**Background**

A brand that sells online wants a ready-to-fly set for first-person flying at home: a mini camera quadcopter and its handheld radio transmitter. Its customers are beginners who crash often. Parcel damage and crash damage drive returns, so customers must be able to mend common damage themselves.

**Goals**

- 110 mm class, measured diagonally between rotor axes.
- Aircraft ready to fly: under 70 g, with thrust of at least 1.8 times its weight.
- At least 4 minutes of hovering per charge.
- Control and live picture to 40 m in the open.
- The aircraft may bump a wall without a blade touching it. Upside down on a flat floor, no propeller may touch.
- It survives a 1 m fall onto a hard floor.
- A customer can change a propeller or a motor without soldering.
- The transmitter has two sticks in the Mode 2 layout, trim buttons, and arming and flip buttons under the index fingers. It runs for 4 hours on household cells.

**Constraints**

- 30,000 sets a year. This is a cheap product, and cost matters at every piece.
- The aircraft runs at 3.7 V nominal and draws about 28 W at full throttle.
- The flight pack must charge on the one-cell chargers that customers already own, which have BT2.0 connectors.
- The picture must reach ordinary 5.8 GHz analogue goggles, which are sold separately.
- The packing tray has a pocket of 165 x 150 x 55 mm for the aircraft and one of 170 x 165 x 60 mm for the transmitter. Both go in fully assembled.

---

## What the brief sets

At 66 g, thrust of 1.8 times the weight means 119 g, or 30 g per rotor. I plan for 32 g.

A 1 m fall that stops within 10 mm gives 100 times gravity. That is 65 N on the aircraft, 14 N from a 14 g battery and 4.4 N from a 4.5 g camera unit. These are the crash loads. Flight loads are far smaller.

## Fitting the battery between the rotors

| Choice | Alternative | Why it loses |
|---|---|---|
| Rotors on an 84 x 71 mm rectangle | 77.8 mm square, same diagonal | The battery tray's rear corners would clear the 55 mm propeller discs by 0.3 mm in plan; the rectangle gives 2.1 mm |
| Battery above the frame | Battery below it | The plate is 9.4 mm above the floor, so an 8 mm pack would have 1.4 mm left and hit first |
| One guard joining all four motors | Four separate rings | Each ring would pass its blow to a single arm |
| Brushed motors, direct drive | Brushless motors | These need four three-phase controllers, which a cheap set can't carry |
| Three AAA cells in the transmitter | Three AA cells | About 35 g more in the hands |

The tray matters in plan because the blade tips pass only about 1 mm below its floor, and blades bend upward under thrust.

## Rotors, motors and current

Each rotor is a two-blade propeller pressed onto the 1 mm shaft of an 8 x 20 mm coreless motor. Full thrust needs an estimated 1.3 mNm at 33,000 rpm, which the motor gives at 1.8 A. The processor limits each motor to 5.5 A, or about 4 mNm. The motor's own bushes carry the shaft. Diagonal rotors turn the same way and the two pairs turn opposite ways, so the torques cancel.

Four motors take 7.2 A and the electronics about 0.6 A from the pack: 7.8 A x 3.7 V = 29 W. The motors' sum is held to 8.4 A, which keeps the total at about the BT2.0 connector's 9 A.

Hovering takes half the thrust and so about half the current: 4 x 0.93 + 0.6 = 4.3 A. Using 80% of 500 mAh gives 5.6 minutes. A 300 mAh pack would give 3.3 and miss the target.

## Frame, feet and camera

The frame is one 2.4 mm glass-epoxy plate with arms about 5 mm wide at their narrowest. Thrust of 0.31 N at 25 mm, where a rear arm is 5.6 mm wide, puts only 1.4 MPa in it; the fall sets its thickness.

Each motor sits in a nylon cup that is also the landing foot. The cup snaps into the arm's 9.5 mm eye from below, and a shoulder takes the landing. Once the motor is in, the barbs can't spring back. The motor stands 6.6 mm above the guard's collar, enough for fingers to pull it out.

Two 1.5 mm cheeks hold the camera, tilted up 12 degrees, so that it looks over the guard's front rim.

## Keeping blades off walls and floors

The guard's rim clears the blade tips by 2.6 mm. Two hoops meet at a crown 48.1 mm above the floor. When the aircraft lies upside down, it rests on the crown and one side of the rim. In upright heights, the line between them passes about 35 mm up at the motor axis, where the hub ends at 28.9 mm. It is closest to the outer blade tips, at about 1.5 mm.

The guard holds by two hooks on each collar, without screws. Their backs slope at 45 degrees, so it lifts off by hand once the propellers are off.

## Battery, electronics and wires

A nylon tray stands on four pillars above the flight board. The pack slides in from behind under four claws until a latch rises behind it; foam at the front keeps it against the latch. The pillars pass through silicone grommets that carry the board, so apart from wires only silicone passes motor vibration to its gyro.

Motor leads leave each cup above its closed sole, run taped under the arm and end in plugs rated 6.5 A. The receiver's 31 mm aerial, a quarter wave at 2.4 GHz, runs through a channel under the tray.

## The transmitter in the hands

The sticks are bought self-centring gimbals, 71 mm apart. Since the throttle centres too, its middle means "hold height", which a barometer on the aircraft does. Eleven face keys and two shoulder keys press standard tactile switches. The face keys run in sleeves of the front shell and only rest on their switches. Wire leads of generous length let the two shells lie side by side while the battery plug goes in.

## Pieces and processes at 30,000 sets

| Piece | Material | Process | What it asks of the shape |
|---|---|---|---|
| Frame plate; cheeks | glass-epoxy laminate; phenolic laminate | routed | flat outlines, inside corners that fit the cutter |
| Motor cups, battery deck | PA6 | injection moulded | slots and windows in place of undercuts |
| Propellers | PA6 | injection moulded | two hands, 0.6 mm blades |
| Guard with hoops | PA6-GF30 | injection moulded | parted at the rim; slits beside the hooks |
| Shells, door, antenna stub, keys, stick caps and domes | ABS | injection moulded | draft; hollow thick keys |
| Lamp strip | PC | injection moulded | three windows in one piece |
| Battery pad | foam | die cut | flat |
| Flight board, main board | FR4 | etched and soldered | connectors left within reach |

Motors, camera with video transmitter, flight pack, gimbals, switches, contacts, connectors and screws are bought. Orange propellers in front and white ones behind show the pilot which way the aircraft points.

## Assembly and repair

1. Pass the motor leads through the eyes, snap in the cups and push in the motors.
2. Join board, grommets and battery deck, and screw them to the plate from below.
3. Plug in the camera, slide it under the deck and glue its cheeks into the plate.
4. Plug in and tape the motor leads; snap on the guard.
5. Press on the propellers with the cups standing on the bench, then slide in the pack.
6. In the transmitter, lay lamp strip and keys in the front shell, screw in the board, plug in the cell leads, close the case, and add caps, cells and door.

To change a motor, the customer pulls off the propeller, peels the tape, unplugs the leads and pulls the motor upward. The guard stays on. A broken guard also changes by hand. A broken plate doesn't yet: the cheeks are glued into it, so it must be offered as a spare with cheeks fitted.

## Check against the brief

| Target | Verdict |
|---|---|
| 110 mm class | Met: 110.0 mm |
| Aircraft under 70 g | Not yet shown: 66 g by estimate, but the flight board's chips aren't drawn; they must be added and an aircraft weighed |
| Thrust 1.8 times weight | To be tested: 4 x 32 / 66 = 1.9 |
| 4 minutes' hover | To be tested: about 6 |
| 40 m reach | To be tested |
| Blades clear of walls and floor | Floor met with the motors stopped: blade tips about 1.5 mm clear when inverted. Wall to be tested: blades run 2.6 mm inside the rim, which bends in a bump |
| 1 m fall | Arms not shown: on one foot 302 MPa against about 350, but only if the fall stops evenly within 10 mm. The whole aircraft is to be tested |
| Motor and propeller changed without soldering | Propeller met: a press fit. Motor to be tested: the 1.7 mm thick plug on its leads must pass the cup's 2 mm slot |
| Mode 2, trim, arming and flip | Met; shoulder keys pressed at their very ends are to be tested |
| Transmitter 4 hours | To be tested: about 600 usable mAh / 0.12 A = 5 hours |
| 3.7 V, about 28 W | Met: 29 W |
| BT2.0 and 5.8 GHz goggles | Met: BT2.0 plug on the pack, 40-channel 5.8 GHz analogue video |
| Aircraft pocket | Met: 149 x 136 x 48 mm in 165 x 150 x 55 mm |
| Transmitter pocket | Met: 150 x 148 x 51 mm in 170 x 165 x 60 mm |
| Cheap at 30,000 a year | Not costed: piece prices and mould costs must be added up before release |

The fall is the main risk. A 2 mm phenolic plate would keep the aircraft at 63 g, but flat on four feet, 15.5 N per foot at 25 mm would give about 104 MPa in a rear arm, against about 100 MPa for that laminate. On one foot alone it would be four times that. The plate is therefore glass-epoxy laminate, which bears about 350 MPa in bending, and 2.4 mm thick: all 65 N on one foot gives 6 x 65 x 25 / (5.6 x 2.4²) = 302 MPa. It costs more and adds 3 g, which leaves 4 g for the flight board's chips. But that load bends the arm only 65 x 25³ / (3 x 20,000 x 6.45) = 2.6 mm, not 10, so on a hard floor one arm alone would take the fall's 0.65 J only at about 180 N, and break. The guard ties the arms together and takes a share, which drops must confirm. The peak load must first be worked out from the stiffness of both; if it is too high, the arms must be wider or the cups need soft soles.

The guard's hooks are short: 1.5 x 0.9 x 0.3 / 4.35² = 2.1% strain at each fitting, which is too high for repeated fitting in glass-filled nylon. To avoid screws, the hooks' arms must still be made longer or thinner, and repeated removal must then be tested.

The transmitter is estimated at 184 g against the 155 g that I allowed. The set therefore weighs 250 g and exceeds its planned 218 g, though flight isn't affected. This is open: the 2.3 mm shells must get lighter, or the buyer must be asked to take the heavier set.

design.py (build123d, millimetres) builds the pieces and their assembly, and ends with product, the parts list, where each made piece names the folder of its shop programs. Its other words: bodies: what moves as one, the first standing still; joins: how the copies of a body hold; joints: a tree, each at 0 in the pose drawn; holds_by: the pair that keeps a setting, or hand, or load; cables: drawn only; order: each copy with the way it comes from, and how far; show: about six seconds of the product at work; beside: lies by the product; limbs: a latch, tab or flap that bends as part of its piece; yearly: how many are made in a year; spec: the ratings, loads, sizes and flows of such a product; turn: leaves its place by turning; drives: what moves each axis; tools: tool points with their payload; balances: it walks, flies, swims or balances. Part 1 of 3:

FILE: design.py
import functools
import math
from collections import namedtuple

from build123d import *


UP = (Align.CENTER, Align.CENTER, Align.MIN)
DOWN = (Align.CENTER, Align.CENTER, Align.MAX)
DRAFT, FINE_DRAFT = 1, 0.6
SHUT_OFF = 3  # lean of an edge along which a mould's halves close on each other
GRIP = 0.1  # interference of a seat that a barb, hook or flange also holds
CRUSH, RIB_R, RIB_PLAY = 0.3, 0.4, 0.15  # a seat that friction alone holds: its ribs' interference, their radius, the play between them

# ---------------------------------------------------------------- aircraft: the nose points to -y
MOTOR_X, MOTOR_Y = 42, 35.5
# corner, left and right as seen from ahead: side, end, direction of turn seen from above, angle of the blades
ROTORS = {"front left": (-1, -1, 1, 44), "front right": (1, -1, -1, -43), "rear left": (-1, 1, -1, -52), "rear right": (1, 1, 1, 55)}
MOTORS = [(side * MOTOR_X, end * MOTOR_Y) for side, end, *_ in ROTORS.values()]

MOTOR_D, MOTOR_L, SHAFT_D, SHAFT_OUT, MOTOR_NOSE = 8, 20, 1, 5, 3  # 8020 coreless motor
BRUSH_CAP_SUNK = 0.4  # inside the rim of the can
CUP_D, CUP_FLOOR, CUP_TOP, CUP_ROUND = 9.5, 1.5, 14.2, 2
CUP_WINDOW_W, CUP_WINDOW_H, CUP_WINDOW_Z = 2, 6, 5.6
CUP_SHOULDER_D, CUP_SHOULDER_T, CUP_BARB, CUP_SLIT = 11, 0.8, 0.4, 1  # the shoulder takes the landing; the two halves spring in to pass the eye
CUP_RIBS_L, CUP_CRUSH = 7, 0.12  # below the eye, where the halves can give: a thumb pushes the motor in
CUP_SOLE, LEAD_POCKET_D, LEAD_SLOT = 0.7, 6, 2  # the leads leave above a closed sole
FENDER_T, FENDER_REACH, FENDER_H = 0.7, 7, 4.5  # a rib each side of them
CUP_POST_D, CAN_LIFT = 2, 0.1  # the motor stands on its brush cap, clear of the floor: the post backs the cap when a propeller is pressed on
MOTOR_TOP = CUP_FLOOR + CAN_LIFT + MOTOR_L

FRAME_Z, FRAME_T, EYE_D, EYE_BLEND = 9.4, 2.4, 12.2, 3
FRAME_TOP = FRAME_Z + FRAME_T
# right half, from nose to tail: x, y, corner radius
FRAME_HALF = [(10, -32.8, 20), (22, -37.8, 16), (MOTOR_X, -38.8, 0), (MOTOR_X, -32.6, 0), (22, -32.6, 8), (16.5, -26.6, 10), (13.2, -24.6, 2),
              (13.2, 17.8, 2), (18.5, 18.8, 12), (MOTOR_X, 31.4, 0), (MOTOR_X, 37, 0), (18.5, 24.8, 16)]
FRAME_WINDOWS = [(-22.5, 14, 4), (-11, 11, 9), (5.5, 13, 14)]  # y, width, length
TAPE_L, TAPE_W, TAPE_T, LEAD_D = 9, 4.8, 0.2, 0.8  # holds a motor's leads under its arm
TAPES = {-1: (27.5, -35.3, 0), 1: (27, 26.3, 28)}  # on the right arm of each end: x, y, angle

CHEEK_T, CHEEK_TOP, CHEEK_FOOT = 1.5, 32.7, 10.2
TAB_Y, TAB_L, TAB_ROOT, TAB_PLAY = -16.5, 3.2, 0.6, 0.2  # its slot lies behind the root of the arm, which stays whole
CHEEK_LEG = (-37, -33.6)  # front and back of the leg, which bears on the plate's front edge
CHEEK_CROWN = [(-14, FRAME_TOP, 0), (-14, 14, 0.8), (-20, 14, 1), (-21.4, 22, 3), (-25.9, CHEEK_TOP, 2), (-32.4, CHEEK_TOP, 2), (-35.6, 21, 2), (CHEEK_LEG[0], 18.5, 1.5)]
CHEEK_WINDOW, CHEEK_WINDOW_D = (-28.5, 19), 6

CAMERA_W, CAMERA_H, CAMERA_T, CAMERA_TILT = 20, 15, 4.2, 12
CAMERA_AT = Pos(0, -32.4, 25.7) * Rot(90 - CAMERA_TILT, 0, 0)  # middle of its face; it looks along its z, over the guard's rim
CAMERA_PIVOT, CAMERA_THREAD = (3.3, -CAMERA_T / 2), 4.2  # side screws: above the lens axis, behind the face; the depth of their holes
HOLDER_W, HOLDER_L, LENS_NECK, LENS_D, LENS_HEAD, LENS_L, GLASS_D = 9.4, 4, 7, 10, 3, 12, 8.6  # M7 x 0.35 lens
LENS_RINGS = (6.4, 4.6)  # steps of the front element, round its bulge
VTX_W, VTX_H, VTX_GAP, VTX_T, VTX_SHIELD = 19, 14, 1, 0.8, 1.5
VTX_BACK = -CAMERA_T - VTX_GAP - VTX_T
DIPOLE_WIRE, DIPOLE_X, DIPOLE_ARM, DIPOLE_ARM_Y, DIPOLE_TOP, DIPOLE_KNOB = 0.9, 1.8, 8.6, 9.2, 13.4, 2.2
DIPOLE_LOOP_R, DIPOLE_LOOP_WIRE = 1.3, 0.5  # the bow at the foot of each prong

STACK_Y, STACK_PITCH = 5.5, 20  # 20 x 20 flight-controller pattern
STACK = [(i * STACK_PITCH / 2, j * STACK_PITCH / 2) for j in (-1, 1) for i in (-1, 1)]
FC_W, FC_MIDDLE_L, FC_END_W, FC_L, FC_T, FC_R, FC_HOLE = 27, 29, 18.6, 58, 1, 1.5, 4  # cross-shaped flight board
DAMPER_D, DAMPER_BORE, DAMPER_UNDER, DAMPER_OVER = 6, 3, 2.5, 1.5  # waisted grommets, as squeezed: the board touches nothing else
DAMPER_H = DAMPER_UNDER + FC_T + DAMPER_OVER
FC_Z = FRAME_TOP + DAMPER_UNDER
PILLAR_D, PILLAR_CORE_D, PILLAR_PILOT_D, PILLAR_PILOT_L, STACK_HOLE = 4.8, 2.8, 1.1, 6.6, 1.6  # the deck's pillars, for 1.4 tapping screws

BATTERY_W, BATTERY_L, BATTERY_T = 24, 44, 8
DECK_W, DECK_FRONT, DECK_BACK, DECK_Z, DECK_T, DECK_RIM, DECK_PLAY = 26.6, -18.6, 28.5, 25, 1, 33.2, 0.2  # the tray round the pack
CLAW_X, CLAW_L, CLAW_T = 10.3, 6, 0.9  # a claw over each of the pack's corners
DECK_WINDOW = (-4.5, 12, 16)  # y, width, length
PAD_W, PAD_H, PAD_T, PAD_R, PAD_SQUEEZE = 18, 6, 2, 1, 0.6  # foam on the front wall keeps the pack against the latch
BATTERY_Z, BATTERY_BACK = DECK_Z + DECK_T, DECK_FRONT + DECK_T + PAD_T - PAD_SQUEEZE + BATTERY_L
LATCH_ROOT, LATCH_W, LATCH_T, LATCH_SLIT, LATCH_H, LATCH_RAMP, LATCH_TAB, LATCH_SWING = 11, 7, 1.6, 1, 2, 4, 2.5, 8  # a tongue of the floor

# a top-entry one is upright; grip: how far its plug stands out; hole: in the board, if it has pins
Socket = namedtuple("Socket", "pins pitch width depth height hole grip upright", defaults=[False])
MOTOR_SOCKET = Socket(2, 2, 8, 7.7, 2, None, 2.3)  # Molex Pico-Lock 2.0, 205338, surface-mount
VIDEO_SOCKET = Socket(4, 1.25, 6.8, 3.2, 4.2, 0.5, 1.6, True)  # Molex PicoBlade 53047
POWER_SOCKET = Socket(2, 2.6, 6.4, 7.6, 3.8, 1.2, 7)  # BT2.0 for one-cell flight packs, 1 mm banana pins
CELL_SOCKET = Socket(2, 2, 5.9, 7.6, 4.8, 0.75, 1.6)  # JST PH S2B
SOCKET_WALL, SOCKET_BACK = 0.5, 1.2
MOTOR_SOCKET_AT, VIDEO_SOCKET_AT, POWER_SOCKET_AT = (2.2, 20), (0, -26.9), (0, 27)
AERIAL_D, AERIAL_L, AERIAL_HOLE, FC_AERIAL_AT = 0.8, 31, 1, (-6, 13.5)  # quarter wave at 2.4 GHz
CHANNEL_Y, CHANNEL_WALL, CHANNEL_H = (21.5, 35), 0.8, 1.3  # under the deck, for the aerial

PROP_R, HUB_D, HUB_Z, HUB_H = 27.5, 4.2, 22.9, 6
# radius, chord, blade angle, thickness, and the leading edge's place: ahead of the axis, above the hub's foot
BLADE = [(1, 3.2, 36, 0.9, 1.4, 3.1), (4, 4.5, 32, 0.75, 1.9, 3), (7, 5.6, 27, 0.65, 2.4, 2.85), (10, 6, 23, 0.6, 2.7, 2.6), (13, 6, 19, 0.6, 2.9, 2.3),
         (16, 5.7, 16, 0.6, 3, 2), (19, 5.3, 14, 0.6, 2.9, 1.7), (22, 4.8, 12, 0.6, 2.8, 1.35), (24.5, 4.1, 11, 0.6, 2.4, 1.05), (26.3, 3.1, 10, 0.6, 1.8, 0.85),
         (PROP_R, 1.5, 10, 0.6, 0.8, 0.7)]
CAMBER = 0.06  # of the chord; the section is as thin as the melt fills
AEROFOIL = [(0.04, 0.55), (0.15, 0.9), (0.35, 1), (0.65, 0.85), (1, 0.7)]  # along the chord, and the share of the thickness there
DOT_D, DOT_H, BLADE_DOT, STRUT_DOT_R = 1.2, 0.35, 2, 12  # under the clockwise blades (at this section) and under a strut of their corners

RIM_Z, RIM_W, RIM_H, RIM_EDGE = 23.3, 2.2, 1.6, 0.6
LOBE_R, WAIST_R, DIP_R = 31.2, 9.5, 26
WAIST_X = MOTOR_X + math.sqrt((LOBE_R + WAIST_R) ** 2 - MOTOR_Y**2)  # centres of the hollow arcs between the lobes
DIP_Y = MOTOR_Y + math.sqrt((LOBE_R + DIP_R) ** 2 - MOTOR_X**2)
COLLAR_D, COLLAR_TOP, COLLAR_LEDGE_D, COLLAR_LEDGE_T = 14.4, 15, 11.4, 0.8
ARM_NOTCH_WAY, ARM_NOTCH = 194, 124  # where the arm leaves the collar, and the angle that it takes
HOOK_ANGLES, HOOK_ARC, HOOK_SLIT, HOOK_ROOT, HOOK_RELIEF = (80, 275), 26, 9, 13.4, 0.25  # each hook hangs on an arm between two slits
BARB, BARB_H = 0.3, 1.4  # its back slopes 45 degrees, so that a thumb lifts the collar off
STRUT_ANGLES, STRUT_W, STRUT_H, STRUT_ROOT_H = (-47, 109), 1.8, 1.9, 3.2
STRUT_ROOT, STRUT_KNEE = (6.6, 13.3), (29.5, 18.9)  # radius, height
POST_W, POST_T = 3, 1.9
HOOP_W, HOOP_H, HOOP_EDGE, HOOP_FOOT_X = 2, 1.7, 0.6, 14.4
HOOP = [(0.5, 0, 47.3), (1, 9, 47.2), (2.4, 17.5, 46.8), (4.8, 25.3, 45.9), (7.7, 31.8, 44.2), (10.9, 37.2, 41.7), (13.8, 41.8, 38.6), (15.7, 45.5, 35), (16.3, 48.4, 31.2),
        (15.7, 50.7, 27.4), (HOOP_FOOT_X, DIP_Y - math.sqrt(DIP_R**2 - HOOP_FOOT_X**2), RIM_Z)]  # crown to foot

# ---------------------------------------------------------------- transmitter: y up its face, z out of it, the shells meet at z = 0
RADIO_AT = Pos(155, -15, 0) * Rot(90, 0, 0)
FACE, WALL, CASE_TOP = 14, 2.3, 112.7
BACK, BACK_FILLET = -24, 1.2  # the flat back, and the inside corner where it meets the sides
# right half of the case, from the top round to the bottom: each point where the shells meet, and where the flat face begins
CASE = [((22.5, CASE_TOP), (20, 107)), ((24.7, 110.9), (22.5, 105.7)), ((35, 110.1), (32, 105.2)), ((45, 106.8), (41, 103.2)), ((55, 100.4), (49, 98.5)),
        ((61.6, 94), (53.5, 92)), ((66.5, 79.4), (55, 79)), ((70.7, 61.2), (56.5, 61)), ((73.9, 38.8), (59, 39)), ((75, 21), (61, 24)), ((73.3, 9.4), (60.8, 17)),
        ((67.5, 2.5), (59, 13.6)), ((58.8, 0.4), (56, 12.6)), ((49.5, 1.6), (52.6, 13.2)), ((44, 6.2), (50, 15.2)), ((29, 34.7), (35, 38))]
HEEL = {10: (63.5, 13), 11: (61.5, 7.4), 12: (57.5, 5.6), 13: (53, 6.2), 14: (49, 9.6)}  # the flat back reaches further down the grips than the face
CASE_CORNERS = (0, 1, 5, 14, 15)  # curves run between these points
LIP_H, LIP_PLAY, REBATE = 1.2, 0.2, 1.15
BROW, BROW_DEPTH = [(11, 98.5), (26, 114)], 0.5  # the sunk panel under the antenna
FOOT_X, FOOT_W, FOOT_FRONT, FOOT_BACK = 58.8, 3, 5.2, -18.5  # the nub under each grip

STICKS = [(-35.5, 85.7), (35.5, 85.7)]
RING_D, RING_CREST_D, RING_H, WELL_D, WELL_FLOOR_D, DISH = 34, 28.6, 1.3, 26.6, 24.4, 0.7
GATE, GATE_R, STICK_TILT = 19.4, 4, 25
DOME_R, DOME_WALL, DOME_ANGLE, STEM_D, STEM_TOP, SPIGOT_D = 13.2, 1.2, 76, 6.4, 21, 4.2
CAP_D, CAP_TOP, CAP_H, CAP_WALL = 16.5, 26.2, 3.2, 1.3
CAP_DOTS, CAP_DOT_D, CAP_DOT_H = [(1.8, 6), (3.4, 12), (5, 18), (6.6, 18)], 1, 0.3  # radius, count

PADS = [(-26, 54), (26, 54)]
PAD_KEY_R, PAD_KEY_IN, PAD_SPOKE, PAD_DISH_D, PAD_SWITCH_R, MIDDLE_KEY_D = 11.75, 4.9, 2, 27.2, 8.3, 6.2
POWER_KEY_AT, POWER_KEY_D, POWER_DISH_D = (0, 82.2), 15, 19.5
KEY_TOP, KEY_WALL, KEY_PLAY, SHOULDER_PLAY = 15.2, 1, 0.2, 0.3
SLEEVE_WALL, SLEEVE_LEAD, KEY_FLANGE, KEY_LIFT = 1.2, 0.3, 0.9, 0.4  # the shell's sleeves guide the keys, which only rest on their switches
KEY_CORNER, KEY_FILLET = 0.7, 0.5  # in an arrow key's hollow: upright, and under its roof
KEY_RIB, KEY_TUBE_D, KEY_BORE_D, KEY_SOCKET_D, KEY_SOCKET_L = 1, 4.4, 2.4, 5.5, 2.4
ARROW_W, ARROW_H, ARROW_PITCH, ARROW_DEPTH = 3.6, 2.6, 1.8, 0.3
LAMPS = [(66.4, 8.5, 4.6), (59.9, 7, 4.2), (53.5, 5.5, 3.6)]  # y, length, width
LAMP_PROUD, LAMP_PLAY, STRIP_W, STRIP_L, STRIP_T, PIPE_D, PIPE_Z = 0.5, 0.3, 11, 21, 1.2, 2.6, -3
STRIP_LEGS, STRIP_LEG_D = [(side * 4, LAMPS[1][0]) for side in (-1, 1)], 2  # they stand on the main board

SHOULDER_ANGLE, SHOULDER_REACH, SHOULDER_SHIFT, SHOULDER_W, SHOULDER_WALL = 25, 20, -3.9, 11, 1.2
SHOULDER_TOP = [(-17.1, -0.4), (-15.7, 2.5), (-9.4, 7.2), (-5.1, 8.1), (6.1, 7.3), (14.1, 4.9), (16.9, 1.8)]  # along the key from its middle, and outward
SHOULDER_SKIRT = [(17.1, -3.6), (11.4, -0.2), (-8.1, -0.2), (-17.1, -5.6)]
SHOULDER_EAR, SHOULDER_EAR_W = 1.3, 6  # an ear at each end keeps the key in, and is its pivot when the other end is pressed
SHOULDER_STOPS, STOP_T, STOP_L = [(SHOULDER_SKIRT[0], 1), (SHOULDER_SKIRT[-1], 1.5)], 1.4, 6  # a rib behind each end, and the gap to it
STUB_D, STUB_TIP_D, STUB_L, STUB_GROOVES, STUB_GROOVE_W = 9.4, 8.2, 35, (23.3, 26.2, 29), 0.9
STUB_NECK_D, STUB_NECK_L, STUB_NIP, STUB_FLANGE, STUB_BORE = 7.6, 3, 0.04, 1.5, 5.4

MAIN_TOP, MAIN_T = -5, 1.6  # main board
MAIN_HALF = [(48, 40.5, 3), (53, 50, 3), (53, 90, 3), (45.3, 101.7, 1), (33.6, 107.2, 1), (27, 99.5, 3)]
MAIN_SCREWS = [(side * x, y) for x, y in ((16, 95.5), (46, 58), (9.5, 44.5)) for side in (-1, 1)]
MAIN_PINS, MAIN_PIN_HOLE, MAIN_PIN_PLAY = [(side * 49, 63.5) for side in (-1, 1)], 2, 0.1  # they locate the board in the front shell
CASE_SCREWS = [(side * x, y) for x, y in ((12, 104.3), (60, 64), (58, 22)) for side in (-1, 1)]
TAPPING_HOLE, PILOT_D, BOSS_D, TOWER_BORE, TOWER_WALL, TOWER_FLOOR = 2.5, 1.75, 4.4, 4.8, 1.3, 2  # for 2.2 tapping screws
MAIN_SOCKET_AT, MAIN_AERIAL_AT = (47, 72), (0, 97.8)
GIMBAL_W, GIMBAL_H, GIMBAL_PIVOT, GIMBAL_BALL, GIMBAL_RING, POT_W, POT_T = 13, 10.5, 7, 8, 11, 9.5, 3  # 13 mm thumb-stick unit
LEVER_D, LEVER_FLATS, LEVER_L, LEVER_GRIP = 4, 3, 15, 6
GIMBAL_LEGS = [(i * 5.2, j * 5.2) for i in (-1, 1) for j in (-1, 1)]
GIMBAL_PINS = [(8.5, k * 2.5) for k in (-1, 0, 1)] + [(k * 2.5, -8.5) for k in (-1, 0, 1)]
PIVOT_Z = MAIN_TOP + GIMBAL_PIVOT
SWITCH_W, SWITCH_BODY, SWITCH_H, SWITCH_STEM, SWITCH_TRAVEL, LEG_HOLE = 6, 3.5, 9.5, 3.5, 0.25, 1  # 6 x 6 tactile switches
KEY_FOOT = MAIN_TOP + SWITCH_H
SLEEVE_Z = KEY_FOOT + KEY_WALL + KEY_LIFT  # the flange stands clear of the sleeve, so that no tolerance holds a switch down
SWITCH_LEGS = [(i * 3.25, j * 2.25) for j in (-1, 1) for i in (-1, 1)]
SIDE_SWITCH_AXIS, SIDE_SWITCH_FACE, SIDE_SWITCH_TIP = 4, -1.5, 2.2  # the right-angle kind, measured like the shoulder key
SIDE_SWITCH_LEGS = [(-2.25, -3.7), (2.25, -3.7), (-3.5, -6.2), (3.5, -6.2)]

CELL_D, CELL_L, CELL_PITCH = 10.3, 44.3, 10.8  # IEC R03 (AAA)
BAY_Y, BAY_W, BAY_WALL, BAY_FLOOR, CELL_Z = 68, 32.4, 1.5, -11.5, -17.1
BAY_FILLET, BAY_ROUND = 0.8, 1.4  # the inside and outside corners of its walls
CRADLE_X, CRADLE_T, CRADLE_H = 13, 1.6, 2.6
CONTACT_T, CONTACT_W, CONTACT_PLAY, CONTACT_PIP, CONTACT_SPRING, CONTACT_LIP, TAG_W, TAG_L = 0.4, 9.4, 0.15, 0.7, 4.6, 1.1, 2, 3.2
LANCE_W, LANCE_L, LANCE_OUT, LANCE_ROOT = 2.4, 7.5, 0.55, 1  # a tongue on each bridge contact springs into a window of the bay
CONTACT_X = (CELL_L + CONTACT_PIP + CONTACT_SPRING) / 2
# end of the bay, middle across it, cells served
CONTACTS = [(1, -CELL_PITCH, 1), (-1, -CELL_PITCH / 2, 2), (1, CELL_PITCH / 2, 2), (-1, CELL_PITCH, 1)]
DOOR_W, DOOR_Y0, DOOR_Y1, DOOR_T, DOOR_PLAY, DOOR_SCREW = 56, 45.5, 97, 1.5, 0.2, (0, 89.8)
SCOOP_Y, SCOOP_W, SCOOP_L, SCOOP_DEPTH = 98.2, 11, 7, 2.7  # lets a nail under the door's edge
DOOR_TABS, DOOR_TAB_W, DOOR_TAB_T, DOOR_TAB_L, DOOR_DIMPLE = (-12, 12), 6, 1.2, 1.8, 2
SOUND_AT, SOUND_D = (38, 68), 1.5


def both_sides(half):
    return [*half, *[(-x, *rest) for x, *rest in reversed(half)]]


def rounded(corners):
    """A flat outline through corners (x, y, radius)."""
    with BuildSketch() as outline:
        with BuildLine():
            Polyline(*[corner[:2] for corner in corners], close=True)
        make_face()
        for x, y, radius in corners:
            if radius:
                fillet(outline.vertices().sort_by_distance((x, y, 0))[0], radius)
    return outline.sketch


def lean(height, angle=DRAFT):
    return height * math.tan(math.radians(angle))


def ribbed_bore(d, depth, ribs, crush=CRUSH, rib=RIB_R, play=RIB_PLAY, flare=0.1):
    """The hole for a pin of diameter d, from its mouth at z = 0 upward, with crush ribs and a lead-in"""
    with BuildPart() as bore:
        with BuildSketch():
            Circle((d + play) / 2)
            with PolarLocations((d - crush) / 2 + rib, ribs, 45):
                Circle(rib, mode=Mode.SUBTRACT)
        extrude(amount=depth)
        Cone((d + play) / 2 + flare, (d - crush) / 2 - 0.05, 0.6, align=UP)
    return bore.part


def pin_row(socket):
    return [((k - (socket.pins - 1) / 2) * socket.pitch, 0) for k in range(socket.pins)]


def holes_of(place, points):
    return [tuple((place * Pos(*point)).position)[:2] for point in points]


# ================================================================ aircraft
def make_frame_plate():
    with BuildPart() as plate:
        with BuildSketch() as outline:
            add(rounded(both_sides(FRAME_HALF)))
            with Locations(*MOTORS):
                Circle(EYE_D / 2)
            on_eye = outline.vertices().filter_by(lambda v: abs(math.hypot(abs(v.X) - MOTOR_X, abs(v.Y) - MOTOR_Y) - EYE_D / 2) < 0.01)
            fillet(on_eye.filter_by(lambda v: abs(v.X) < MOTOR_X and abs(abs(v.Y) - MOTOR_Y) > 0.01), EYE_BLEND)
            with Locations(*MOTORS):
                Circle(CUP_D / 2, mode=Mode.SUBTRACT)
            for y, width, length in FRAME_WINDOWS:
                with Locations((0, y)):
                    RectangleRounded(width, length, 1.5, mode=Mode.SUBTRACT)
            with Locations(*[(side * (CAMERA_W + CHEEK_T) / 2, TAB_Y) for side in (-1, 1)]):
                SlotCenterToCenter(TAB_L + TAB_ROOT, CHEEK_T + TAB_PLAY, rotation=90, mode=Mode.SUBTRACT)
            with Locations(*[(x, STACK_Y + y) for x, y in STACK]):
                Circle(STACK_HOLE / 2, mode=Mode.SUBTRACT)
        extrude(amount=FRAME_T)
    return plate.part


def camera_pivot():
    return (CAMERA_AT * Pos(0, *CAMERA_PIVOT)).position


def make_cheek():
    """Lies flat: its x runs along the aircraft, its y upward."""
    leg = [(CHEEK_LEG[0], CHEEK_FOOT, 1), (CHEEK_LEG[1], CHEEK_FOOT, 0.3), (CHEEK_LEG[1], FRAME_TOP, 0)]
    tab = [(TAB_Y + way * TAB_L / 2, z, TAB_ROOT) for way, z in ((-1, FRAME_TOP), (-1, FRAME_Z), (1, FRAME_Z), (1, FRAME_TOP))]
    relief = TAB_ROOT / math.sqrt(2)
    with BuildPart() as cheek:
        with BuildSketch():
            add(rounded(leg + tab + CHEEK_CROWN))
            with Locations((CHEEK_LEG[1] + relief, FRAME_TOP - relief)):
                Circle(TAB_ROOT + 0.05, mode=Mode.SUBTRACT)  # room for the plate's square edge
            with Locations((camera_pivot().Y, camera_pivot().Z)):
                Circle(1.8 / 2, mode=Mode.SUBTRACT)  # M1.6 clearance
            with Locations(CHEEK_WINDOW):
                Circle(CHEEK_WINDOW_D / 2, mode=Mode.SUBTRACT)
        extrude(amount=CHEEK_T)
    return cheek.part


def claw_windows():
    """Open the floor under each claw, so that the claw needs no side core. The sides that touch no wall lean."""
    height = DECK_T + BATTERY_T + DECK_PLAY
    draft, slope = lean(height, FINE_DRAFT), lean(height, SHUT_OFF)
    inner, outer, front = CLAW_X, BATTERY_W / 2 + DECK_PLAY + 0.1, DECK_FRONT + DECK_T - 0.2
    with BuildPart() as windows:
        # first and last y, at the floor and under the claw
        for ends in (((front, DECK_FRONT + CLAW_L + slope), (front + draft, DECK_FRONT + CLAW_L)), ((DECK_BACK - CLAW_L - slope, DECK_BACK), (DECK_BACK - CLAW_L, DECK_BACK - slope))):
            for z, (near, far), (first, last) in zip((DECK_Z, DECK_Z + height), ((inner - slope, outer + draft), (inner, outer)), ends):
                with BuildSketch(Plane.XY.offset(z)):
                    with Locations((near, first)):
                        Rectangle(far - near, last - first, align=Align.MIN)
            loft(ruled=True)
        mirror(about=Plane.YZ)
    return windows.part


@functools.cache
def make_battery_deck():
    """A tray on four pillars. The pack slides in from behind, under the claws, until the latch rises behind it."""
    length, top, shoulder = DECK_BACK - DECK_FRONT, BATTERY_Z + BATTERY_T + DECK_PLAY + CLAW_T, FRAME_TOP + DAMPER_H
    pillars, between = [(x, STACK_Y + y) for x, y in STACK], (DECK_FRONT + DECK_BACK) / 2
    ramp_end, channel_w = BATTERY_BACK + 0.8 + LATCH_RAMP, AERIAL_HOLE + 2 * CHANNEL_WALL
    with BuildPart() as deck:
        with BuildSketch(Plane.XY.offset(DECK_Z)):
            with Locations((0, between)):
                RectangleRounded(DECK_W, length, 0.5)
        extrude(amount=top - DECK_Z, taper=FINE_DRAFT)
        with BuildSketch(Plane.XY.offset(BATTERY_Z)):
            with Locations((0, DECK_FRONT + DECK_T)):
                Rectangle(2 * CLAW_X, length, align=(Align.CENTER, Align.MIN))
            with Locations((0, between)):
                Rectangle(BATTERY_W + 2 * DECK_PLAY, length - 2 * CLAW_L)
        extrude(amount=top - BATTERY_Z, taper=-FINE_DRAFT, mode=Mode.SUBTRACT)
        with Locations((0, between, DECK_RIM)):
            Box(DECK_W, length - 2 * CLAW_L + 0.4, top - DECK_RIM, align=UP, mode=Mode.SUBTRACT)
            Box(2 * CLAW_X + 0.4, length, top - DECK_RIM, align=UP, mode=Mode.SUBTRACT)
        split(bisect_by=Plane((0, DECK_BACK, DECK_Z), z_dir=Vector(0, -1, 0).rotate(Axis.X, SHUT_OFF)))  # the walls' tails lean with the windows
        add(claw_windows(), mode=Mode.SUBTRACT)
        # the latch: square toward the pack, a ramp toward the tail, then a tab for the finger
        with BuildSketch(Plane.XY.offset(DECK_Z)):
            with Locations(*[(side * (LATCH_W + LATCH_SLIT) / 2, LATCH_ROOT + length / 2) for side in (-1, 1)]):
                SlotOverall(length, LATCH_SLIT, rotation=90)
            with Locations((0, DECK_WINDOW[0])):
                RectangleRounded(*DECK_WINDOW[1:], 2)
        extrude(amount=DECK_T, mode=Mode.SUBTRACT)
        with BuildSketch(Plane.YZ):
            Polygon((LATCH_ROOT - 6, DECK_Z), (LATCH_ROOT - 2, BATTERY_Z - LATCH_T), (ramp_end + LATCH_TAB, BATTERY_Z - LATCH_T), (ramp_end + LATCH_TAB, BATTERY_Z), (ramp_end, BATTERY_Z),
                    (BATTERY_BACK + 0.8, BATTERY_Z + LATCH_H), (BATTERY_BACK, BATTERY_Z + LATCH_H), (BATTERY_BACK, DECK_Z), align=None)
        extrude(amount=LATCH_W / 2, both=True)
        # the aerial's channel
        with Locations((FC_AERIAL_AT[0], sum(CHANNEL_Y) / 2, DECK_Z)):
            with Locations((0, 0, DECK_T)):
                Box(channel_w, CHANNEL_Y[1] - CHANNEL_Y[0], DECK_T + CHANNEL_H, align=DOWN)
        with BuildSketch(Plane.XZ.offset(-CHANNEL_Y[0])):
            with Locations((FC_AERIAL_AT[0], DECK_Z - CHANNEL_H)):
                SlotOverall(2 * CHANNEL_H, AERIAL_HOLE, rotation=90)
        extrude(amount=CHANNEL_Y[0] - CHANNEL_Y[1], mode=Mode.SUBTRACT)
        # each pillar's spigot goes through a damper and stands on the frame
        with BuildPart(mode=Mode.PRIVATE) as pillar:
            with BuildSketch(Plane.XZ):
                Polygon((0, FRAME_TOP + PILLAR_PILOT_L), (PILLAR_PILOT_D / 2 - 0.03, FRAME_TOP + PILLAR_PILOT_L), (PILLAR_PILOT_D / 2 + 0.03, FRAME_TOP + 0.2), (PILLAR_PILOT_D / 2 + 0.2, FRAME_TOP),
                        (DAMPER_BORE / 2 - 0.25, FRAME_TOP), (DAMPER_BORE / 2, FRAME_TOP + 0.5), (DAMPER_BORE / 2 + lean(DAMPER_H, FINE_DRAFT), shoulder), (PILLAR_D / 2, shoulder),
                        (PILLAR_D / 2 + lean(DECK_Z - shoulder, FINE_DRAFT), DECK_Z), (0, DECK_Z), align=None)
            revolve(axis=Axis.Z)
        core_depth = BATTERY_Z - FRAME_TOP - PILLAR_PILOT_L - DECK_T
        with Locations(*pillars):
            add(pillar.part)
            with Locations((0, 0, BATTERY_Z)):
                Cone(PILLAR_CORE_D / 2, PILLAR_CORE_D / 2 + lean(core_depth, FINE_DRAFT), core_depth, align=DOWN, mode=Mode.SUBTRACT)
    return deck.part


def make_battery_pad():
    with BuildPart() as pad:
        with BuildSketch():
            RectangleRounded(PAD_W, PAD_H, PAD_R)
        extrude(amount=PAD_T)
    return pad.part


def make_motor_cup():
    """Holds the motor and is the foot. It snaps into the eye from below, and the motor then backs its barbs. The leads leave toward +y."""
    outer, bore = (CUP_D + GRIP) / 2, (MOTOR_D + RIB_PLAY) / 2
    with BuildPart() as head:
        with BuildSketch(Plane.XZ):
            Polygon((0, FRAME_TOP), (outer, FRAME_TOP), (CUP_D / 2 + CUP_BARB, FRAME_TOP + 0.1), (CUP_D / 2 + CUP_BARB, FRAME_TOP + 0.8), (CUP_D / 2 + 0.05, CUP_TOP), (0, CUP_TOP), align=None)
        revolve(axis=Axis.Z)
        with BuildSketch():
            SlotOverall(CUP_D + 2 * CUP_BARB + GRIP, CUP_D)
        extrude(amount=CUP_TOP, mode=Mode.INTERSECT)
    with BuildPart() as cup:
        Cylinder(outer, FRAME_TOP, align=UP)
        fillet(cup.edges().sort_by(Axis.Z)[0], CUP_ROUND)
        add(head.part)
        with Locations((0, 0, FRAME_Z)):
            Cylinder(CUP_SHOULDER_D / 2, CUP_SHOULDER_T, align=DOWN)
        with BuildSketch(Plane.YZ):
            add(rounded([(0, 0, 0), (FENDER_REACH, 0.1, 0.6), (FENDER_REACH, FENDER_H, 1.5), (bore, CUP_FLOOR + CUP_RIBS_L - 1, 0)]))
        extrude(amount=LEAD_SLOT / 2 + FENDER_T, both=True)
        with Locations((0, 0, CUP_FLOOR + CUP_RIBS_L)):
            Cone(bore, bore + lean(CUP_TOP - CUP_FLOOR - CUP_RIBS_L, FINE_DRAFT), CUP_TOP - CUP_FLOOR - CUP_RIBS_L, align=UP, mode=Mode.SUBTRACT)
            add(ribbed_bore(MOTOR_D, CUP_RIBS_L, 4, crush=CUP_CRUSH, flare=0), rotation=(180, 0, 0), mode=Mode.SUBTRACT)
        with Locations((0, 0, CUP_SOLE)):
            Cylinder(LEAD_POCKET_D / 2, CUP_FLOOR - CUP_SOLE, align=UP, mode=Mode.SUBTRACT)
            Box(LEAD_SLOT, CUP_D, CUP_TOP, align=(Align.CENTER, Align.MIN, Align.MIN), mode=Mode.SUBTRACT)
            post = CUP_FLOOR + CAN_LIFT + BRUSH_CAP_SUNK - CUP_SOLE
            Cone(CUP_POST_D / 2 + lean(post), CUP_POST_D / 2, post, align=UP)
        with BuildSketch(Plane.XZ):
            with Locations((0, CUP_WINDOW_Z)):
                SlotOverall(CUP_WINDOW_H, CUP_WINDOW_W, rotation=90)
                Rectangle(CUP_SLIT, CUP_TOP, align=(Align.CENTER, Align.MIN))
        extrude(amount=CUP_D, mode=Mode.SUBTRACT)
    return cup.part


def blade_plane(row):
    """At the leading edge of one blade section: x runs down the chord, y up from it."""
    radius, _, angle, _, ahead, height = row
    return Plane((radius, ahead, height), x_dir=(0, -math.cos(math.radians(angle)), -math.sin(math.radians(angle))), z_dir=(-1, 0, 0))


def blade_point(row, along, across=0.0):
    """In a section's plane: along its chord, and across it from the camber line, in thicknesses."""
    _, chord, _, thickness, *_ = row
    return along * chord, 4 * CAMBER * chord * along * (1 - along) + across * thickness


def handing_dot():
    with BuildPart() as dot:
        Cone(DOT_D / 4, DOT_D / 2, 2 * DOT_H)
    return dot.part


@functools.cache
def make_propeller_ccw():
    with BuildPart() as blade:
        for row in BLADE:
            back, face = [[blade_point(row, along, way * share / 2) for along, share in AEROFOIL] for way in (1, -1)]
            with BuildSketch(blade_plane(row)):
                with BuildLine():
                    Spline(*reversed(back), (0, 0), *face)
                    Line(face[-1], back[-1])
                make_face()
        loft()
    with BuildPart() as propeller:
        Cylinder(HUB_D / 2, HUB_H, align=UP)
        fillet(propeller.edges().sort_by(Axis.Z)[-1], HUB_D / 2 - 0.4)
        with PolarLocations(0, 2):
            add(blade.part)
        add(ribbed_bore(SHAFT_D, MOTOR_TOP + SHAFT_OUT - HUB_Z, 3, crush=0.12, rib=0.2, play=0.04), mode=Mode.SUBTRACT)
    return propeller.part


@functools.cache
def make_propeller_cw():
    row = BLADE[BLADE_DOT]
    dot = blade_plane(row).from_local_coords(blade_point(row, 0.35, -0.45))
    with BuildPart() as propeller:
        add(make_propeller_ccw())
        with Locations(dot, dot.rotate(Axis.Z, 180)):
            add(handing_dot())
        mirror(about=Plane.XZ, mode=Mode.REPLACE)
    return propeller.part


def hoop_path():
    return Edge.make_spline([Vector(point) for point in HOOP], tangents=[Vector(0, 1, 0), Vector(HOOP[-1]) - Vector(HOOP[-2])])


def guard_strut():
    """Rises from the collar along +x and turns up into the rim."""
    (r0, z0), (r1, z1) = STRUT_ROOT, STRUT_KNEE
    with BuildPart() as strut:
        with BuildSketch(Plane.XZ):
            add(rounded([(r0, z0 - STRUT_ROOT_H / 2, 0), (r1 + 0.7, z1 - STRUT_H / 2, 1), (r1 + 0.7, z1 + STRUT_H / 2, 0), (r0, z0 + STRUT_ROOT_H / 2, 0)]))
        extrude(amount=STRUT_W / 2, both=True)
        for radius, z, width in ((r1, z1 - 0.5, STRUT_W + 0.4), (LOBE_R - 0.3, RIM_Z, POST_W)):
            with BuildSketch(Plane.XY.offset(z)):
                with Locations((radius, 0)):
                    Rectangle(POST_T, width)
        loft(ruled=True)
    return strut.part


def collar_sector(angle, arc, inner, outer, foot, top):
    with BuildPart() as piece:
        with BuildSketch(Plane.XZ.rotated((0, 0, angle - arc / 2))):
            Polygon((inner, foot), (outer, foot), (outer, top), (inner, top), align=None)
        revolve(axis=Axis.Z, revolution_arc=arc)
    return piece.part


def hook_wedge(angle):
    """What lies between a hook's two slits: it narrows from the root to the barb."""
    with BuildPart() as wedge:
        for z in (FRAME_Z - BARB_H, HOOK_ROOT):
            apex = Vector(lean(HOOK_ROOT - z, SHUT_OFF) / math.sin(math.radians(HOOK_ARC / 2)), 0)
            with BuildSketch(Plane.XY.offset(z).rotated((0, 0, angle))):
                Polygon(apex, *[apex + Vector(COLLAR_D, 0).rotate(Axis.Z, way * HOOK_ARC / 2) for way in (-1, 1)], align=None)
        loft(ruled=True)
    return wedge.part


def hook_slits(angle):
    with BuildPart() as slits:
        add(collar_sector(angle, HOOK_ARC + 2 * HOOK_SLIT, CUP_D / 2, COLLAR_D / 2 + 1, FRAME_Z - BARB_H, HOOK_ROOT))
        add(hook_wedge(angle), mode=Mode.SUBTRACT)
    return slits.part


def guard_collar():
    """Sits on the arm's eye, grips its rim and hooks under it. The ledge is open above each hook."""
    seat, ledge, outer, waist = (EYE_D - GRIP) / 2, COLLAR_LEDGE_D / 2, COLLAR_D / 2, STRUT_ROOT[1]
    foot, arm, crest = outer - lean(waist - FRAME_Z), seat + HOOK_RELIEF, EYE_D / 2 - BARB
    with BuildPart() as collar:
        with BuildSketch(Plane.XZ):
            Polygon((seat, FRAME_Z), (foot, FRAME_Z), (outer, waist), (outer - 0.05, COLLAR_TOP), (seat + 0.1, COLLAR_TOP),
                    (seat, FRAME_TOP + COLLAR_LEDGE_T), (ledge, FRAME_TOP + COLLAR_LEDGE_T), (ledge, FRAME_TOP), (seat, FRAME_TOP), align=None)
        revolve(axis=Axis.Z)
        for angle in HOOK_ANGLES:
            add(collar_sector(angle, HOOK_ARC + 2 * HOOK_SLIT, CUP_D / 2, arm, FRAME_Z, COLLAR_TOP), mode=Mode.SUBTRACT)
            with BuildSketch(Plane.XZ.rotated((0, 0, angle - HOOK_ARC / 2))):
                Polygon((arm, FRAME_Z - BARB_H), (foot - 0.1, FRAME_Z - BARB_H), (foot, FRAME_Z), (arm, FRAME_Z + arm - EYE_D / 2), (crest, FRAME_Z - BARB), (crest, FRAME_Z - BARB - 0.1), align=None)
            revolve(axis=Axis.Z, revolution_arc=HOOK_ARC)
            add(hook_slits(angle), mode=Mode.SUBTRACT)
        with BuildSketch(Plane.XY.offset(FRAME_Z)):
            Polygon((0, 0), *[Vector(2 * COLLAR_D, 0).rotate(Axis.Z, ARM_NOTCH_WAY + k * ARM_NOTCH / 2) for k in (-1, 0, 1)], align=None)
        extrude(amount=FRAME_T, mode=Mode.SUBTRACT)
    return collar.part


@functools.cache
def make_guard():
    """Rim, struts, collars and the two roll hoops, in one moulding."""
    motor, waist, dip = Vector(MOTOR_X, MOTOR_Y, RIM_Z), Vector(WAIST_X, 0, RIM_Z), Vector(0, DIP_Y, RIM_Z)
    start = waist - Vector(WAIST_R, 0)
    with BuildPart() as guard:
        with BuildLine() as rim:
            into = TangentArc(start, motor + (waist - motor).normalized() * LOBE_R, tangent=(0, 1, 0))
            lobe = TangentArc(into @ 1, motor + (dip - motor).normalized() * LOBE_R, tangent=into % 1)
            TangentArc(lobe @ 1, dip - Vector(0, DIP_R), tangent=lobe % 1)
        with BuildSketch(Plane(start, x_dir=(1, 0, 0), z_dir=(0, 1, 0))):
            RectangleRounded(RIM_W, RIM_H, RIM_EDGE)
        sweep(path=rim.wire())
        path = hoop_path()
        for step in range(21):
            way = path % (step / 20)
            with BuildSketch(Plane(path @ (step / 20), x_dir=way.cross(Vector(0, 0, 1)), z_dir=way)):
                RectangleRounded(HOOP_W, HOOP_H, HOOP_EDGE)
        loft()
        split(bisect_by=Plane.YZ)
        with Locations((MOTOR_X, MOTOR_Y)):
            add(guard_collar())
            for angle in STRUT_ANGLES:
                add(guard_strut(), rotation=(0, 0, angle))
        mirror(about=Plane.YZ)
        mirror(about=Plane.XZ)
        (r0, z0), (r1, z1) = STRUT_ROOT, STRUT_KNEE
        under = z0 - STRUT_ROOT_H / 2 + (z1 - z0 + (STRUT_ROOT_H - STRUT_H) / 2) * (STRUT_DOT_R - r0) / (r1 - r0)
        dot = Vector(MOTOR_X, MOTOR_Y) + Vector(STRUT_DOT_R, 0, under).rotate(Axis.Z, STRUT_ANGLES[0])
        with Locations(*[(side * dot.X, end * dot.Y, dot.Z) for side, end, turn, _ in ROTORS.values() if turn < 0]):
            add(handing_dot())
    return guard.part


def fc_sockets():
    """Places of the sockets on the flight board: the motors' on top and open to the sides, the camera's on top, the pack's under the tail."""
    motors = [Pos(side * MOTOR_SOCKET_AT[0], end * MOTOR_SOCKET_AT[1], FC_T) * Rot(0, 0, -side * 90) for side, end, *_ in ROTORS.values()]
    return motors, Pos(*VIDEO_SOCKET_AT, FC_T) * Rot(0, 0, 180), Pos(*POWER_SOCKET_AT) * Rot(0, 180, 0)


def make_flight_board():
    _, video, power = fc_sockets()
    with BuildPart() as board:
        with BuildSketch() as outline:
            Rectangle(FC_W, FC_MIDDLE_L)
            Rectangle(FC_END_W, FC_L)
            fillet(outline.vertices(), FC_R)
            with Locations(*STACK):
                Circle(FC_HOLE / 2, mode=Mode.SUBTRACT)
            for place, socket in ((video, VIDEO_SOCKET), (power, POWER_SOCKET)):
                with Locations(*holes_of(place, pin_row(socket))):
                    Circle(socket.hole / 2, mode=Mode.SUBTRACT)
            with Locations(FC_AERIAL_AT):
                Circle(AERIAL_HOLE / 2, mode=Mode.SUBTRACT)
        extrude(amount=FC_T)
    return board.part


# ---------------------------------------------------------------- bought for the aircraft
def make_motor_can():
    with BuildPart() as can:
        Cylinder(MOTOR_D / 2, MOTOR_L, align=DOWN)
        fillet(can.edges().group_by(Axis.Z)[-1], 0.4)
        Cylinder(MOTOR_NOSE / 2, 0.5, align=UP)
        with Locations((0, 0, -MOTOR_L)):
            Cylinder(MOTOR_D / 2 - 0.5, BRUSH_CAP_SUNK, align=UP, mode=Mode.SUBTRACT)  # the brush cap lies inside the rim
        with PolarLocations(MOTOR_D * 0.33, 4, 45):
            Hole(0.5, 0.6)  # vents
        with Locations((0, 0, 0.5)):
            Hole(SHAFT_D / 2 + 0.03, MOTOR_L - 1.5)
    return can.part


def make_motor_shaft():
    with BuildPart() as shaft:
        with Locations((0, 0, SHAFT_OUT)):
            Cylinder(SHAFT_D / 2, SHAFT_OUT + MOTOR_L - 3, align=DOWN)
        chamfer(shaft.edges().group_by(Axis.Z)[-1], 0.1)
    return shaft.part


def make_camera():
    with BuildPart() as camera:
        Box(CAMERA_W, CAMERA_H, CAMERA_T, align=DOWN)
        fillet(camera.edges().filter_by(Axis.Z), 0.6)
        with Locations(*[Pos(side * CAMERA_W / 2, *CAMERA_PIVOT) * Rot(0, side * 90, 0) for side in (-1, 1)]):
            Hole(1.6 / 2, CAMERA_THREAD)
    return camera.part


def make_lens_barrel():
    with BuildPart() as barrel:
        Box(HOLDER_W, HOLDER_W, HOLDER_L, align=UP)
        Cylinder(LENS_NECK / 2, LENS_L, align=UP)
        with Locations((0, 0, LENS_L)):
            Cylinder(LENS_D / 2, LENS_HEAD, align=DOWN)
        chamfer(barrel.edges().filter_by(GeomType.CIRCLE).group_by(SortBy.RADIUS)[-1], 0.3)
        with Locations((0, 0, LENS_L)):
            Hole(GLASS_D / 2, 1)
    return barrel.part


def make_lens_glass():
    with BuildPart() as glass:
        with BuildSketch(Plane.XZ):
            with BuildLine():
                steps = Polyline((0, LENS_L + 0.3), (0, LENS_L - 1), (GLASS_D / 2, LENS_L - 1), (GLASS_D / 2, LENS_L - 0.1), (LENS_RINGS[0] / 2, LENS_L - 0.1),
                                 (LENS_RINGS[0] / 2, LENS_L - 0.3), (LENS_RINGS[1] / 2, LENS_L - 0.3))
                TangentArc(steps @ 0, steps @ 1, tangent=(1, 0))
            make_face()
        revolve(axis=Axis.Z)
    return glass.part


def make_video_transmitter():
    with BuildPart() as vtx:
        with Locations((0, 0, VTX_BACK)):
            Box(VTX_W, VTX_H, VTX_T, align=UP)
            with Locations((0, -1)):
                Box(VTX_W - 5, VTX_H - 4, VTX_SHIELD, align=DOWN)  # shield can
            with Locations((7, 5.5)):
                Box(3, 2, 1.4, align=DOWN)  # channel button
            with GridLocations(VTX_W - 4, 0, 2, 1):
                Box(2, VTX_H - 4, VTX_T + VTX_GAP, align=UP)  # headers to the camera
    return vtx.part


def make_video_antenna():
    with BuildPart() as dipole:
        with Locations((0, VTX_H / 2)):
            Box(2 * DIPOLE_X + 4, 0.4, 2.2, align=(Align.CENTER, Align.MIN, Align.CENTER))
        for side in (-1, 1):
            with Locations((side * DIPOLE_X, VTX_H / 2 + 0.4)):
                Cylinder(DIPOLE_WIRE / 2 + 0.1, DIPOLE_TOP - VTX_H / 2 - 0.4, rotation=(-90, 0, 0), align=UP)
            with Locations((side * DIPOLE_X, DIPOLE_ARM_Y)):
                Cylinder(DIPOLE_WIRE / 2, DIPOLE_ARM, rotation=(0, side * 90, 0), align=UP)
            with Locations((side * (DIPOLE_X + 0.3), DIPOLE_TOP)):
                Sphere(DIPOLE_KNOB / 2)
            with Locations((side * (DIPOLE_X + 0.4), VTX_H / 2 + 0.2, 0.8)):
                Torus(DIPOLE_LOOP_R, DIPOLE_LOOP_WIRE / 2, major_angle=180, align=None)
    return dipole.part


def make_battery():
    with BuildPart() as battery:
        Box(BATTERY_W, BATTERY_L, BATTERY_T, align=UP)
        fillet(battery.edges(), 1)
    return battery.part


def make_damper():
    with BuildPart() as damper:
        Cylinder(DAMPER_D / 2, DAMPER_H, align=UP)
        chamfer(damper.edges().filter_by(GeomType.CIRCLE), 0.5)
        with Locations((0, 0, DAMPER_UNDER)):
            Cylinder(DAMPER_D / 2, FC_T, align=UP, mode=Mode.SUBTRACT)
            Cylinder(FC_HOLE / 2, FC_T, align=UP)
        Hole(DAMPER_BORE / 2)
    return damper.part


def make_lead_tape():
    """Stuck under z = 0, over a pair of leads that run along x."""
    half, sag = LEAD_D + 0.15, LEAD_D + 0.1
    with BuildPart() as tape:
        with BuildSketch(Plane.YZ):
            Polygon(*both_sides([(TAPE_W / 2, 0), (TAPE_W / 2, -TAPE_T), (half + 2 * TAPE_T, -TAPE_T), (half + TAPE_T, -sag - TAPE_T)]), align=None)
            Polygon(*both_sides([(half + TAPE_T, 0), (half, -sag)]), align=None, mode=Mode.SUBTRACT)
        extrude(amount=TAPE_L / 2, both=True)
    return tape.part


def socket_mouth(socket):
    """Where a socket's plug bottoms (z points out of the mouth), the mouth's width and height, and its depth."""
    wide = socket.width - 2 * SOCKET_WALL
    if socket.upright:
        return Pos(0, 0, SOCKET_BACK), wide, socket.depth - 2 * SOCKET_WALL, socket.height - SOCKET_BACK
    return Pos(0, SOCKET_BACK / 2, socket.height / 2) * Rot(-90, 0, 0), wide, socket.height - 2 * SOCKET_WALL, socket.depth - 1 - SOCKET_BACK / 2


def make_socket(socket):
    """Stands on the board with its pins along x; a side-entry one opens toward +y."""
    mouth, wide, high, deep = socket_mouth(socket)
    with BuildPart() as housing:
        with Locations((0, 0 if socket.upright else socket.depth / 2 - 1)):
            Box(socket.width, socket.depth, socket.height, align=UP)
        if socket.hole:
            with Locations(*pin_row(socket)):
                Cylinder(socket.hole / 2 - 0.05, 2.2, align=DOWN)
        with Locations(mouth):
            Box(wide, high, deep, align=UP, mode=Mode.SUBTRACT)
            with Locations((0, -high / 2)):
                Box(1, 2 * SOCKET_WALL, deep, align=UP, mode=Mode.SUBTRACT)  # keyway
    return housing.part


def make_plug(socket):
    _, wide, high, deep = socket_mouth(socket)
    with BuildPart() as plug:
        Box(wide + GRIP / 2, high, deep, align=UP)
        with Locations((0, -high / 2)):
            Box(0.9, 2 * SOCKET_WALL, deep, align=UP)  # key
        with Locations((0, 0, deep)):
            Box(wide + 0.4, high + 0.7, socket.grip, align=UP)
        with Locations(*[(0, 0, deep + socket.grip - 2 * k) for k in range(max(1, int(socket.grip / 2)))]):
            Box(wide + 1.2, high + 0.7, 0.7, align=DOWN)  # finger ridges
    return plug.part


def make_aerial(rise):
    """Soldered into a board, it rises from it and runs along +y."""
    with BuildPart() as aerial:
        with BuildLine() as run:
            FilletPolyline((0, 0, -MAIN_T), (0, 0, rise), (0, AERIAL_L - rise, rise), radius=1.5)
        with BuildSketch(Plane.XY.offset(-MAIN_T)):
            Circle(AERIAL_D / 2)
        sweep(path=run.wire())
    return aerial.part

def make_screw(d, length, head_d, head_h, tip):
    """Pan head with a cross recess; tip: the length of its chamfer or point."""
    with BuildPart() as screw:
        with BuildSketch(Plane.XZ):
            with BuildLine():
                Polyline((0.3 * head_d, head_h), (0, head_h), (0, -length), (max(d / 2 - tip, 0.2), -length), (d / 2, tip - length), (d / 2, 0), (head_d / 2, 0), (head_d / 2, 0.42 * head_h))
                RadiusArc((head_d / 2, 0.42 * head_h), (0.3 * head_d, head_h), -0.3 * head_d)
            make_face()
        revolve(axis=Axis.Z)
        with BuildSketch(Plane.XY.offset(head_h)):
            Rectangle(0.5 * head_d, 0.12 * head_d)
            Rectangle(0.12 * head_d, 0.5 * head_d)
        extrude(amount=-0.6 * head_h, mode=Mode.SUBTRACT)
    return screw.part


# ================================================================ transmitter
def inset(points, distance):
    """A clockwise ring of points, moved inward."""
    ring, moved = [Vector(point) for point in points], []
    for before, point, after in zip(ring[-1:] + ring, ring, ring[1:] + ring[:1]):
        a, b = [way.normalized().rotate(Axis.Z, -90) for way in (point - before, after - point)]
        moved.append(point + (a + b) * (distance / (1 + a.dot(b))))
    return moved


def case_section(skin=0.0, toward_face=0.0, z=0.0):
    """The case's outline, skin inside its surface, between the seam (0) and the flat face (1)."""
    seam = both_sides([point for point, _ in CASE])
    face = both_sides([HEEL.get(k, point) if z < 0 else point for k, (_, point) in enumerate(CASE)])
    ring = [a + (b - a) * toward_face + Vector(0, 0, z) for a, b in zip(inset(seam, skin), inset(face, 0.3 * skin))]
    corners = [*CASE_CORNERS, *[len(ring) - 1 - k for k in reversed(CASE_CORNERS)], len(ring)]
    runs = [(ring + ring[:1])[a:b + 1] for a, b in zip(corners, corners[1:])]
    return Face(Wire([Edge.make_spline(run) if len(run) > 2 else Edge.make_line(*run) for run in runs]))


@functools.cache
def pillow(depth, skin=0.0):
    """One half of the case, solid, from the seam to the flat at z = depth; with skin, what lies so far inside it."""
    height, last = depth - math.copysign(skin, depth), math.radians(75)
    sections = []
    for step in range(7):
        rise, curl = math.sin(last * step / 6) / math.sin(last), (1 - math.cos(last * step / 6)) / (1 - math.cos(last))
        sections.append(case_section(skin, 0.85 * curl + 0.15 * rise, height * rise).outer_wire())
    return Solid.make_loft(sections)


def shoulder_place(side):
    """Under the middle of a shoulder key, on the board: y points the way that the key comes out."""
    return Pos(*STICKS[side > 0], MAIN_TOP) * Rot(0, 0, -side * SHOULDER_ANGLE) * Pos(side * SHOULDER_SHIFT, SHOULDER_REACH)


def case_notches(half, more=0.0):
    """Openings of the front (1) or rear (-1) shell for the shoulder keys and the antenna stub. The keys' widen toward the seam, where both shells match."""
    length, middle, reach = SHOULDER_SKIRT[0][0] - SHOULDER_SKIRT[-1][0], MAIN_TOP + SIDE_SWITCH_AXIS, SHOULDER_W / 2 + SHOULDER_PLAY
    floor, flare = middle + half * reach, lean(reach - middle, SHUT_OFF)
    with BuildPart() as notches:
        for side in (-1, 1):
            for z in (-half * LIP_H, floor + half * more):
                grow = more + flare * (1 - z / floor)
                with BuildSketch(Plane(Pos(0, 0, z - MAIN_TOP) * shoulder_place(side) * Pos(0, 1))):
                    Rectangle(length + 2 * (SHOULDER_PLAY + grow), 14 + 2 * grow)
            loft(ruled=True)
        with Locations(Pos(0, CASE_TOP + 1, 0) * Rot(-90, 0, 0)):
            Cylinder(STUB_NECK_D / 2 + more, 5, align=DOWN)
            Cone(STUB_NECK_D / 2 + more, 0, STUB_NECK_D / 2, align=UP)
    return notches.part


def case_feet(reach):
    with BuildPart() as feet:
        for z, back in ((0, 0), (reach, lean(abs(reach), FINE_DRAFT))):
            with BuildSketch(Plane.XY.offset(z)):
                with Locations((FOOT_X, back)):
                    Rectangle(FOOT_W - 2 * back, 1.4 + abs(z) / 5, align=(Align.CENTER, Align.MIN))
        loft(ruled=True)
        mirror(about=Plane.YZ)
    return feet.part


def sector(grow=0.0, corner=None):
    """Outline of the upper key of a five-key pad."""
    apex = (PAD_SPOKE / 2 - grow) * math.sqrt(2)
    with BuildSketch() as key:
        Circle(PAD_KEY_R + grow)
        Circle(PAD_KEY_IN - grow, mode=Mode.SUBTRACT)
        Polygon((0, apex), (20, apex + 20), (-20, apex + 20), align=None, mode=Mode.INTERSECT)
        fillet(key.vertices(), corner or max(0.5 + grow, 0.4))
    return key.sketch


def pad_keys(pad):
    return [Pos(*pad) * Rot(0, 0, 90 * k) for k in range(4)]


def switch_places():
    """The upright switches: each pad's four arrows, the pads' middles, the power key."""
    arrows = [place * Pos(0, PAD_SWITCH_R) for pad in PADS for place in pad_keys(pad)]
    return [Pos(0, 0, MAIN_TOP) * place for place in (*arrows, *[Pos(*at) for at in (*PADS, POWER_KEY_AT)])]


def key_opening(outline):
    """The way of a key whose outline(grow) is given: drafted like the key, with a lead-in from inside."""
    steps = [(SLEEVE_Z, KEY_PLAY + SLEEVE_LEAD), (SLEEVE_Z + 2 * SLEEVE_LEAD, KEY_PLAY), (FACE, KEY_PLAY)]
    with BuildPart() as opening:
        loft([Pos(0, 0, z) * outline(grow - lean(z - KEY_FOOT, FINE_DRAFT)) for z, grow in steps], ruled=True)
    return opening.part


@functools.cache
def key_openings():
    def disc(diameter):
        with BuildSketch() as outline:
            Circle(diameter / 2)
        return outline.sketch

    with BuildPart() as openings:
        with Locations(*[place for pad in PADS for place in pad_keys(pad)]):
            add(key_opening(sector))
        for spots, diameter in ((PADS, MIDDLE_KEY_D), ([POWER_KEY_AT], POWER_KEY_D)):
            with Locations(*spots):
                add(key_opening(lambda grow: disc(diameter + 2 * grow)))
    return openings.part
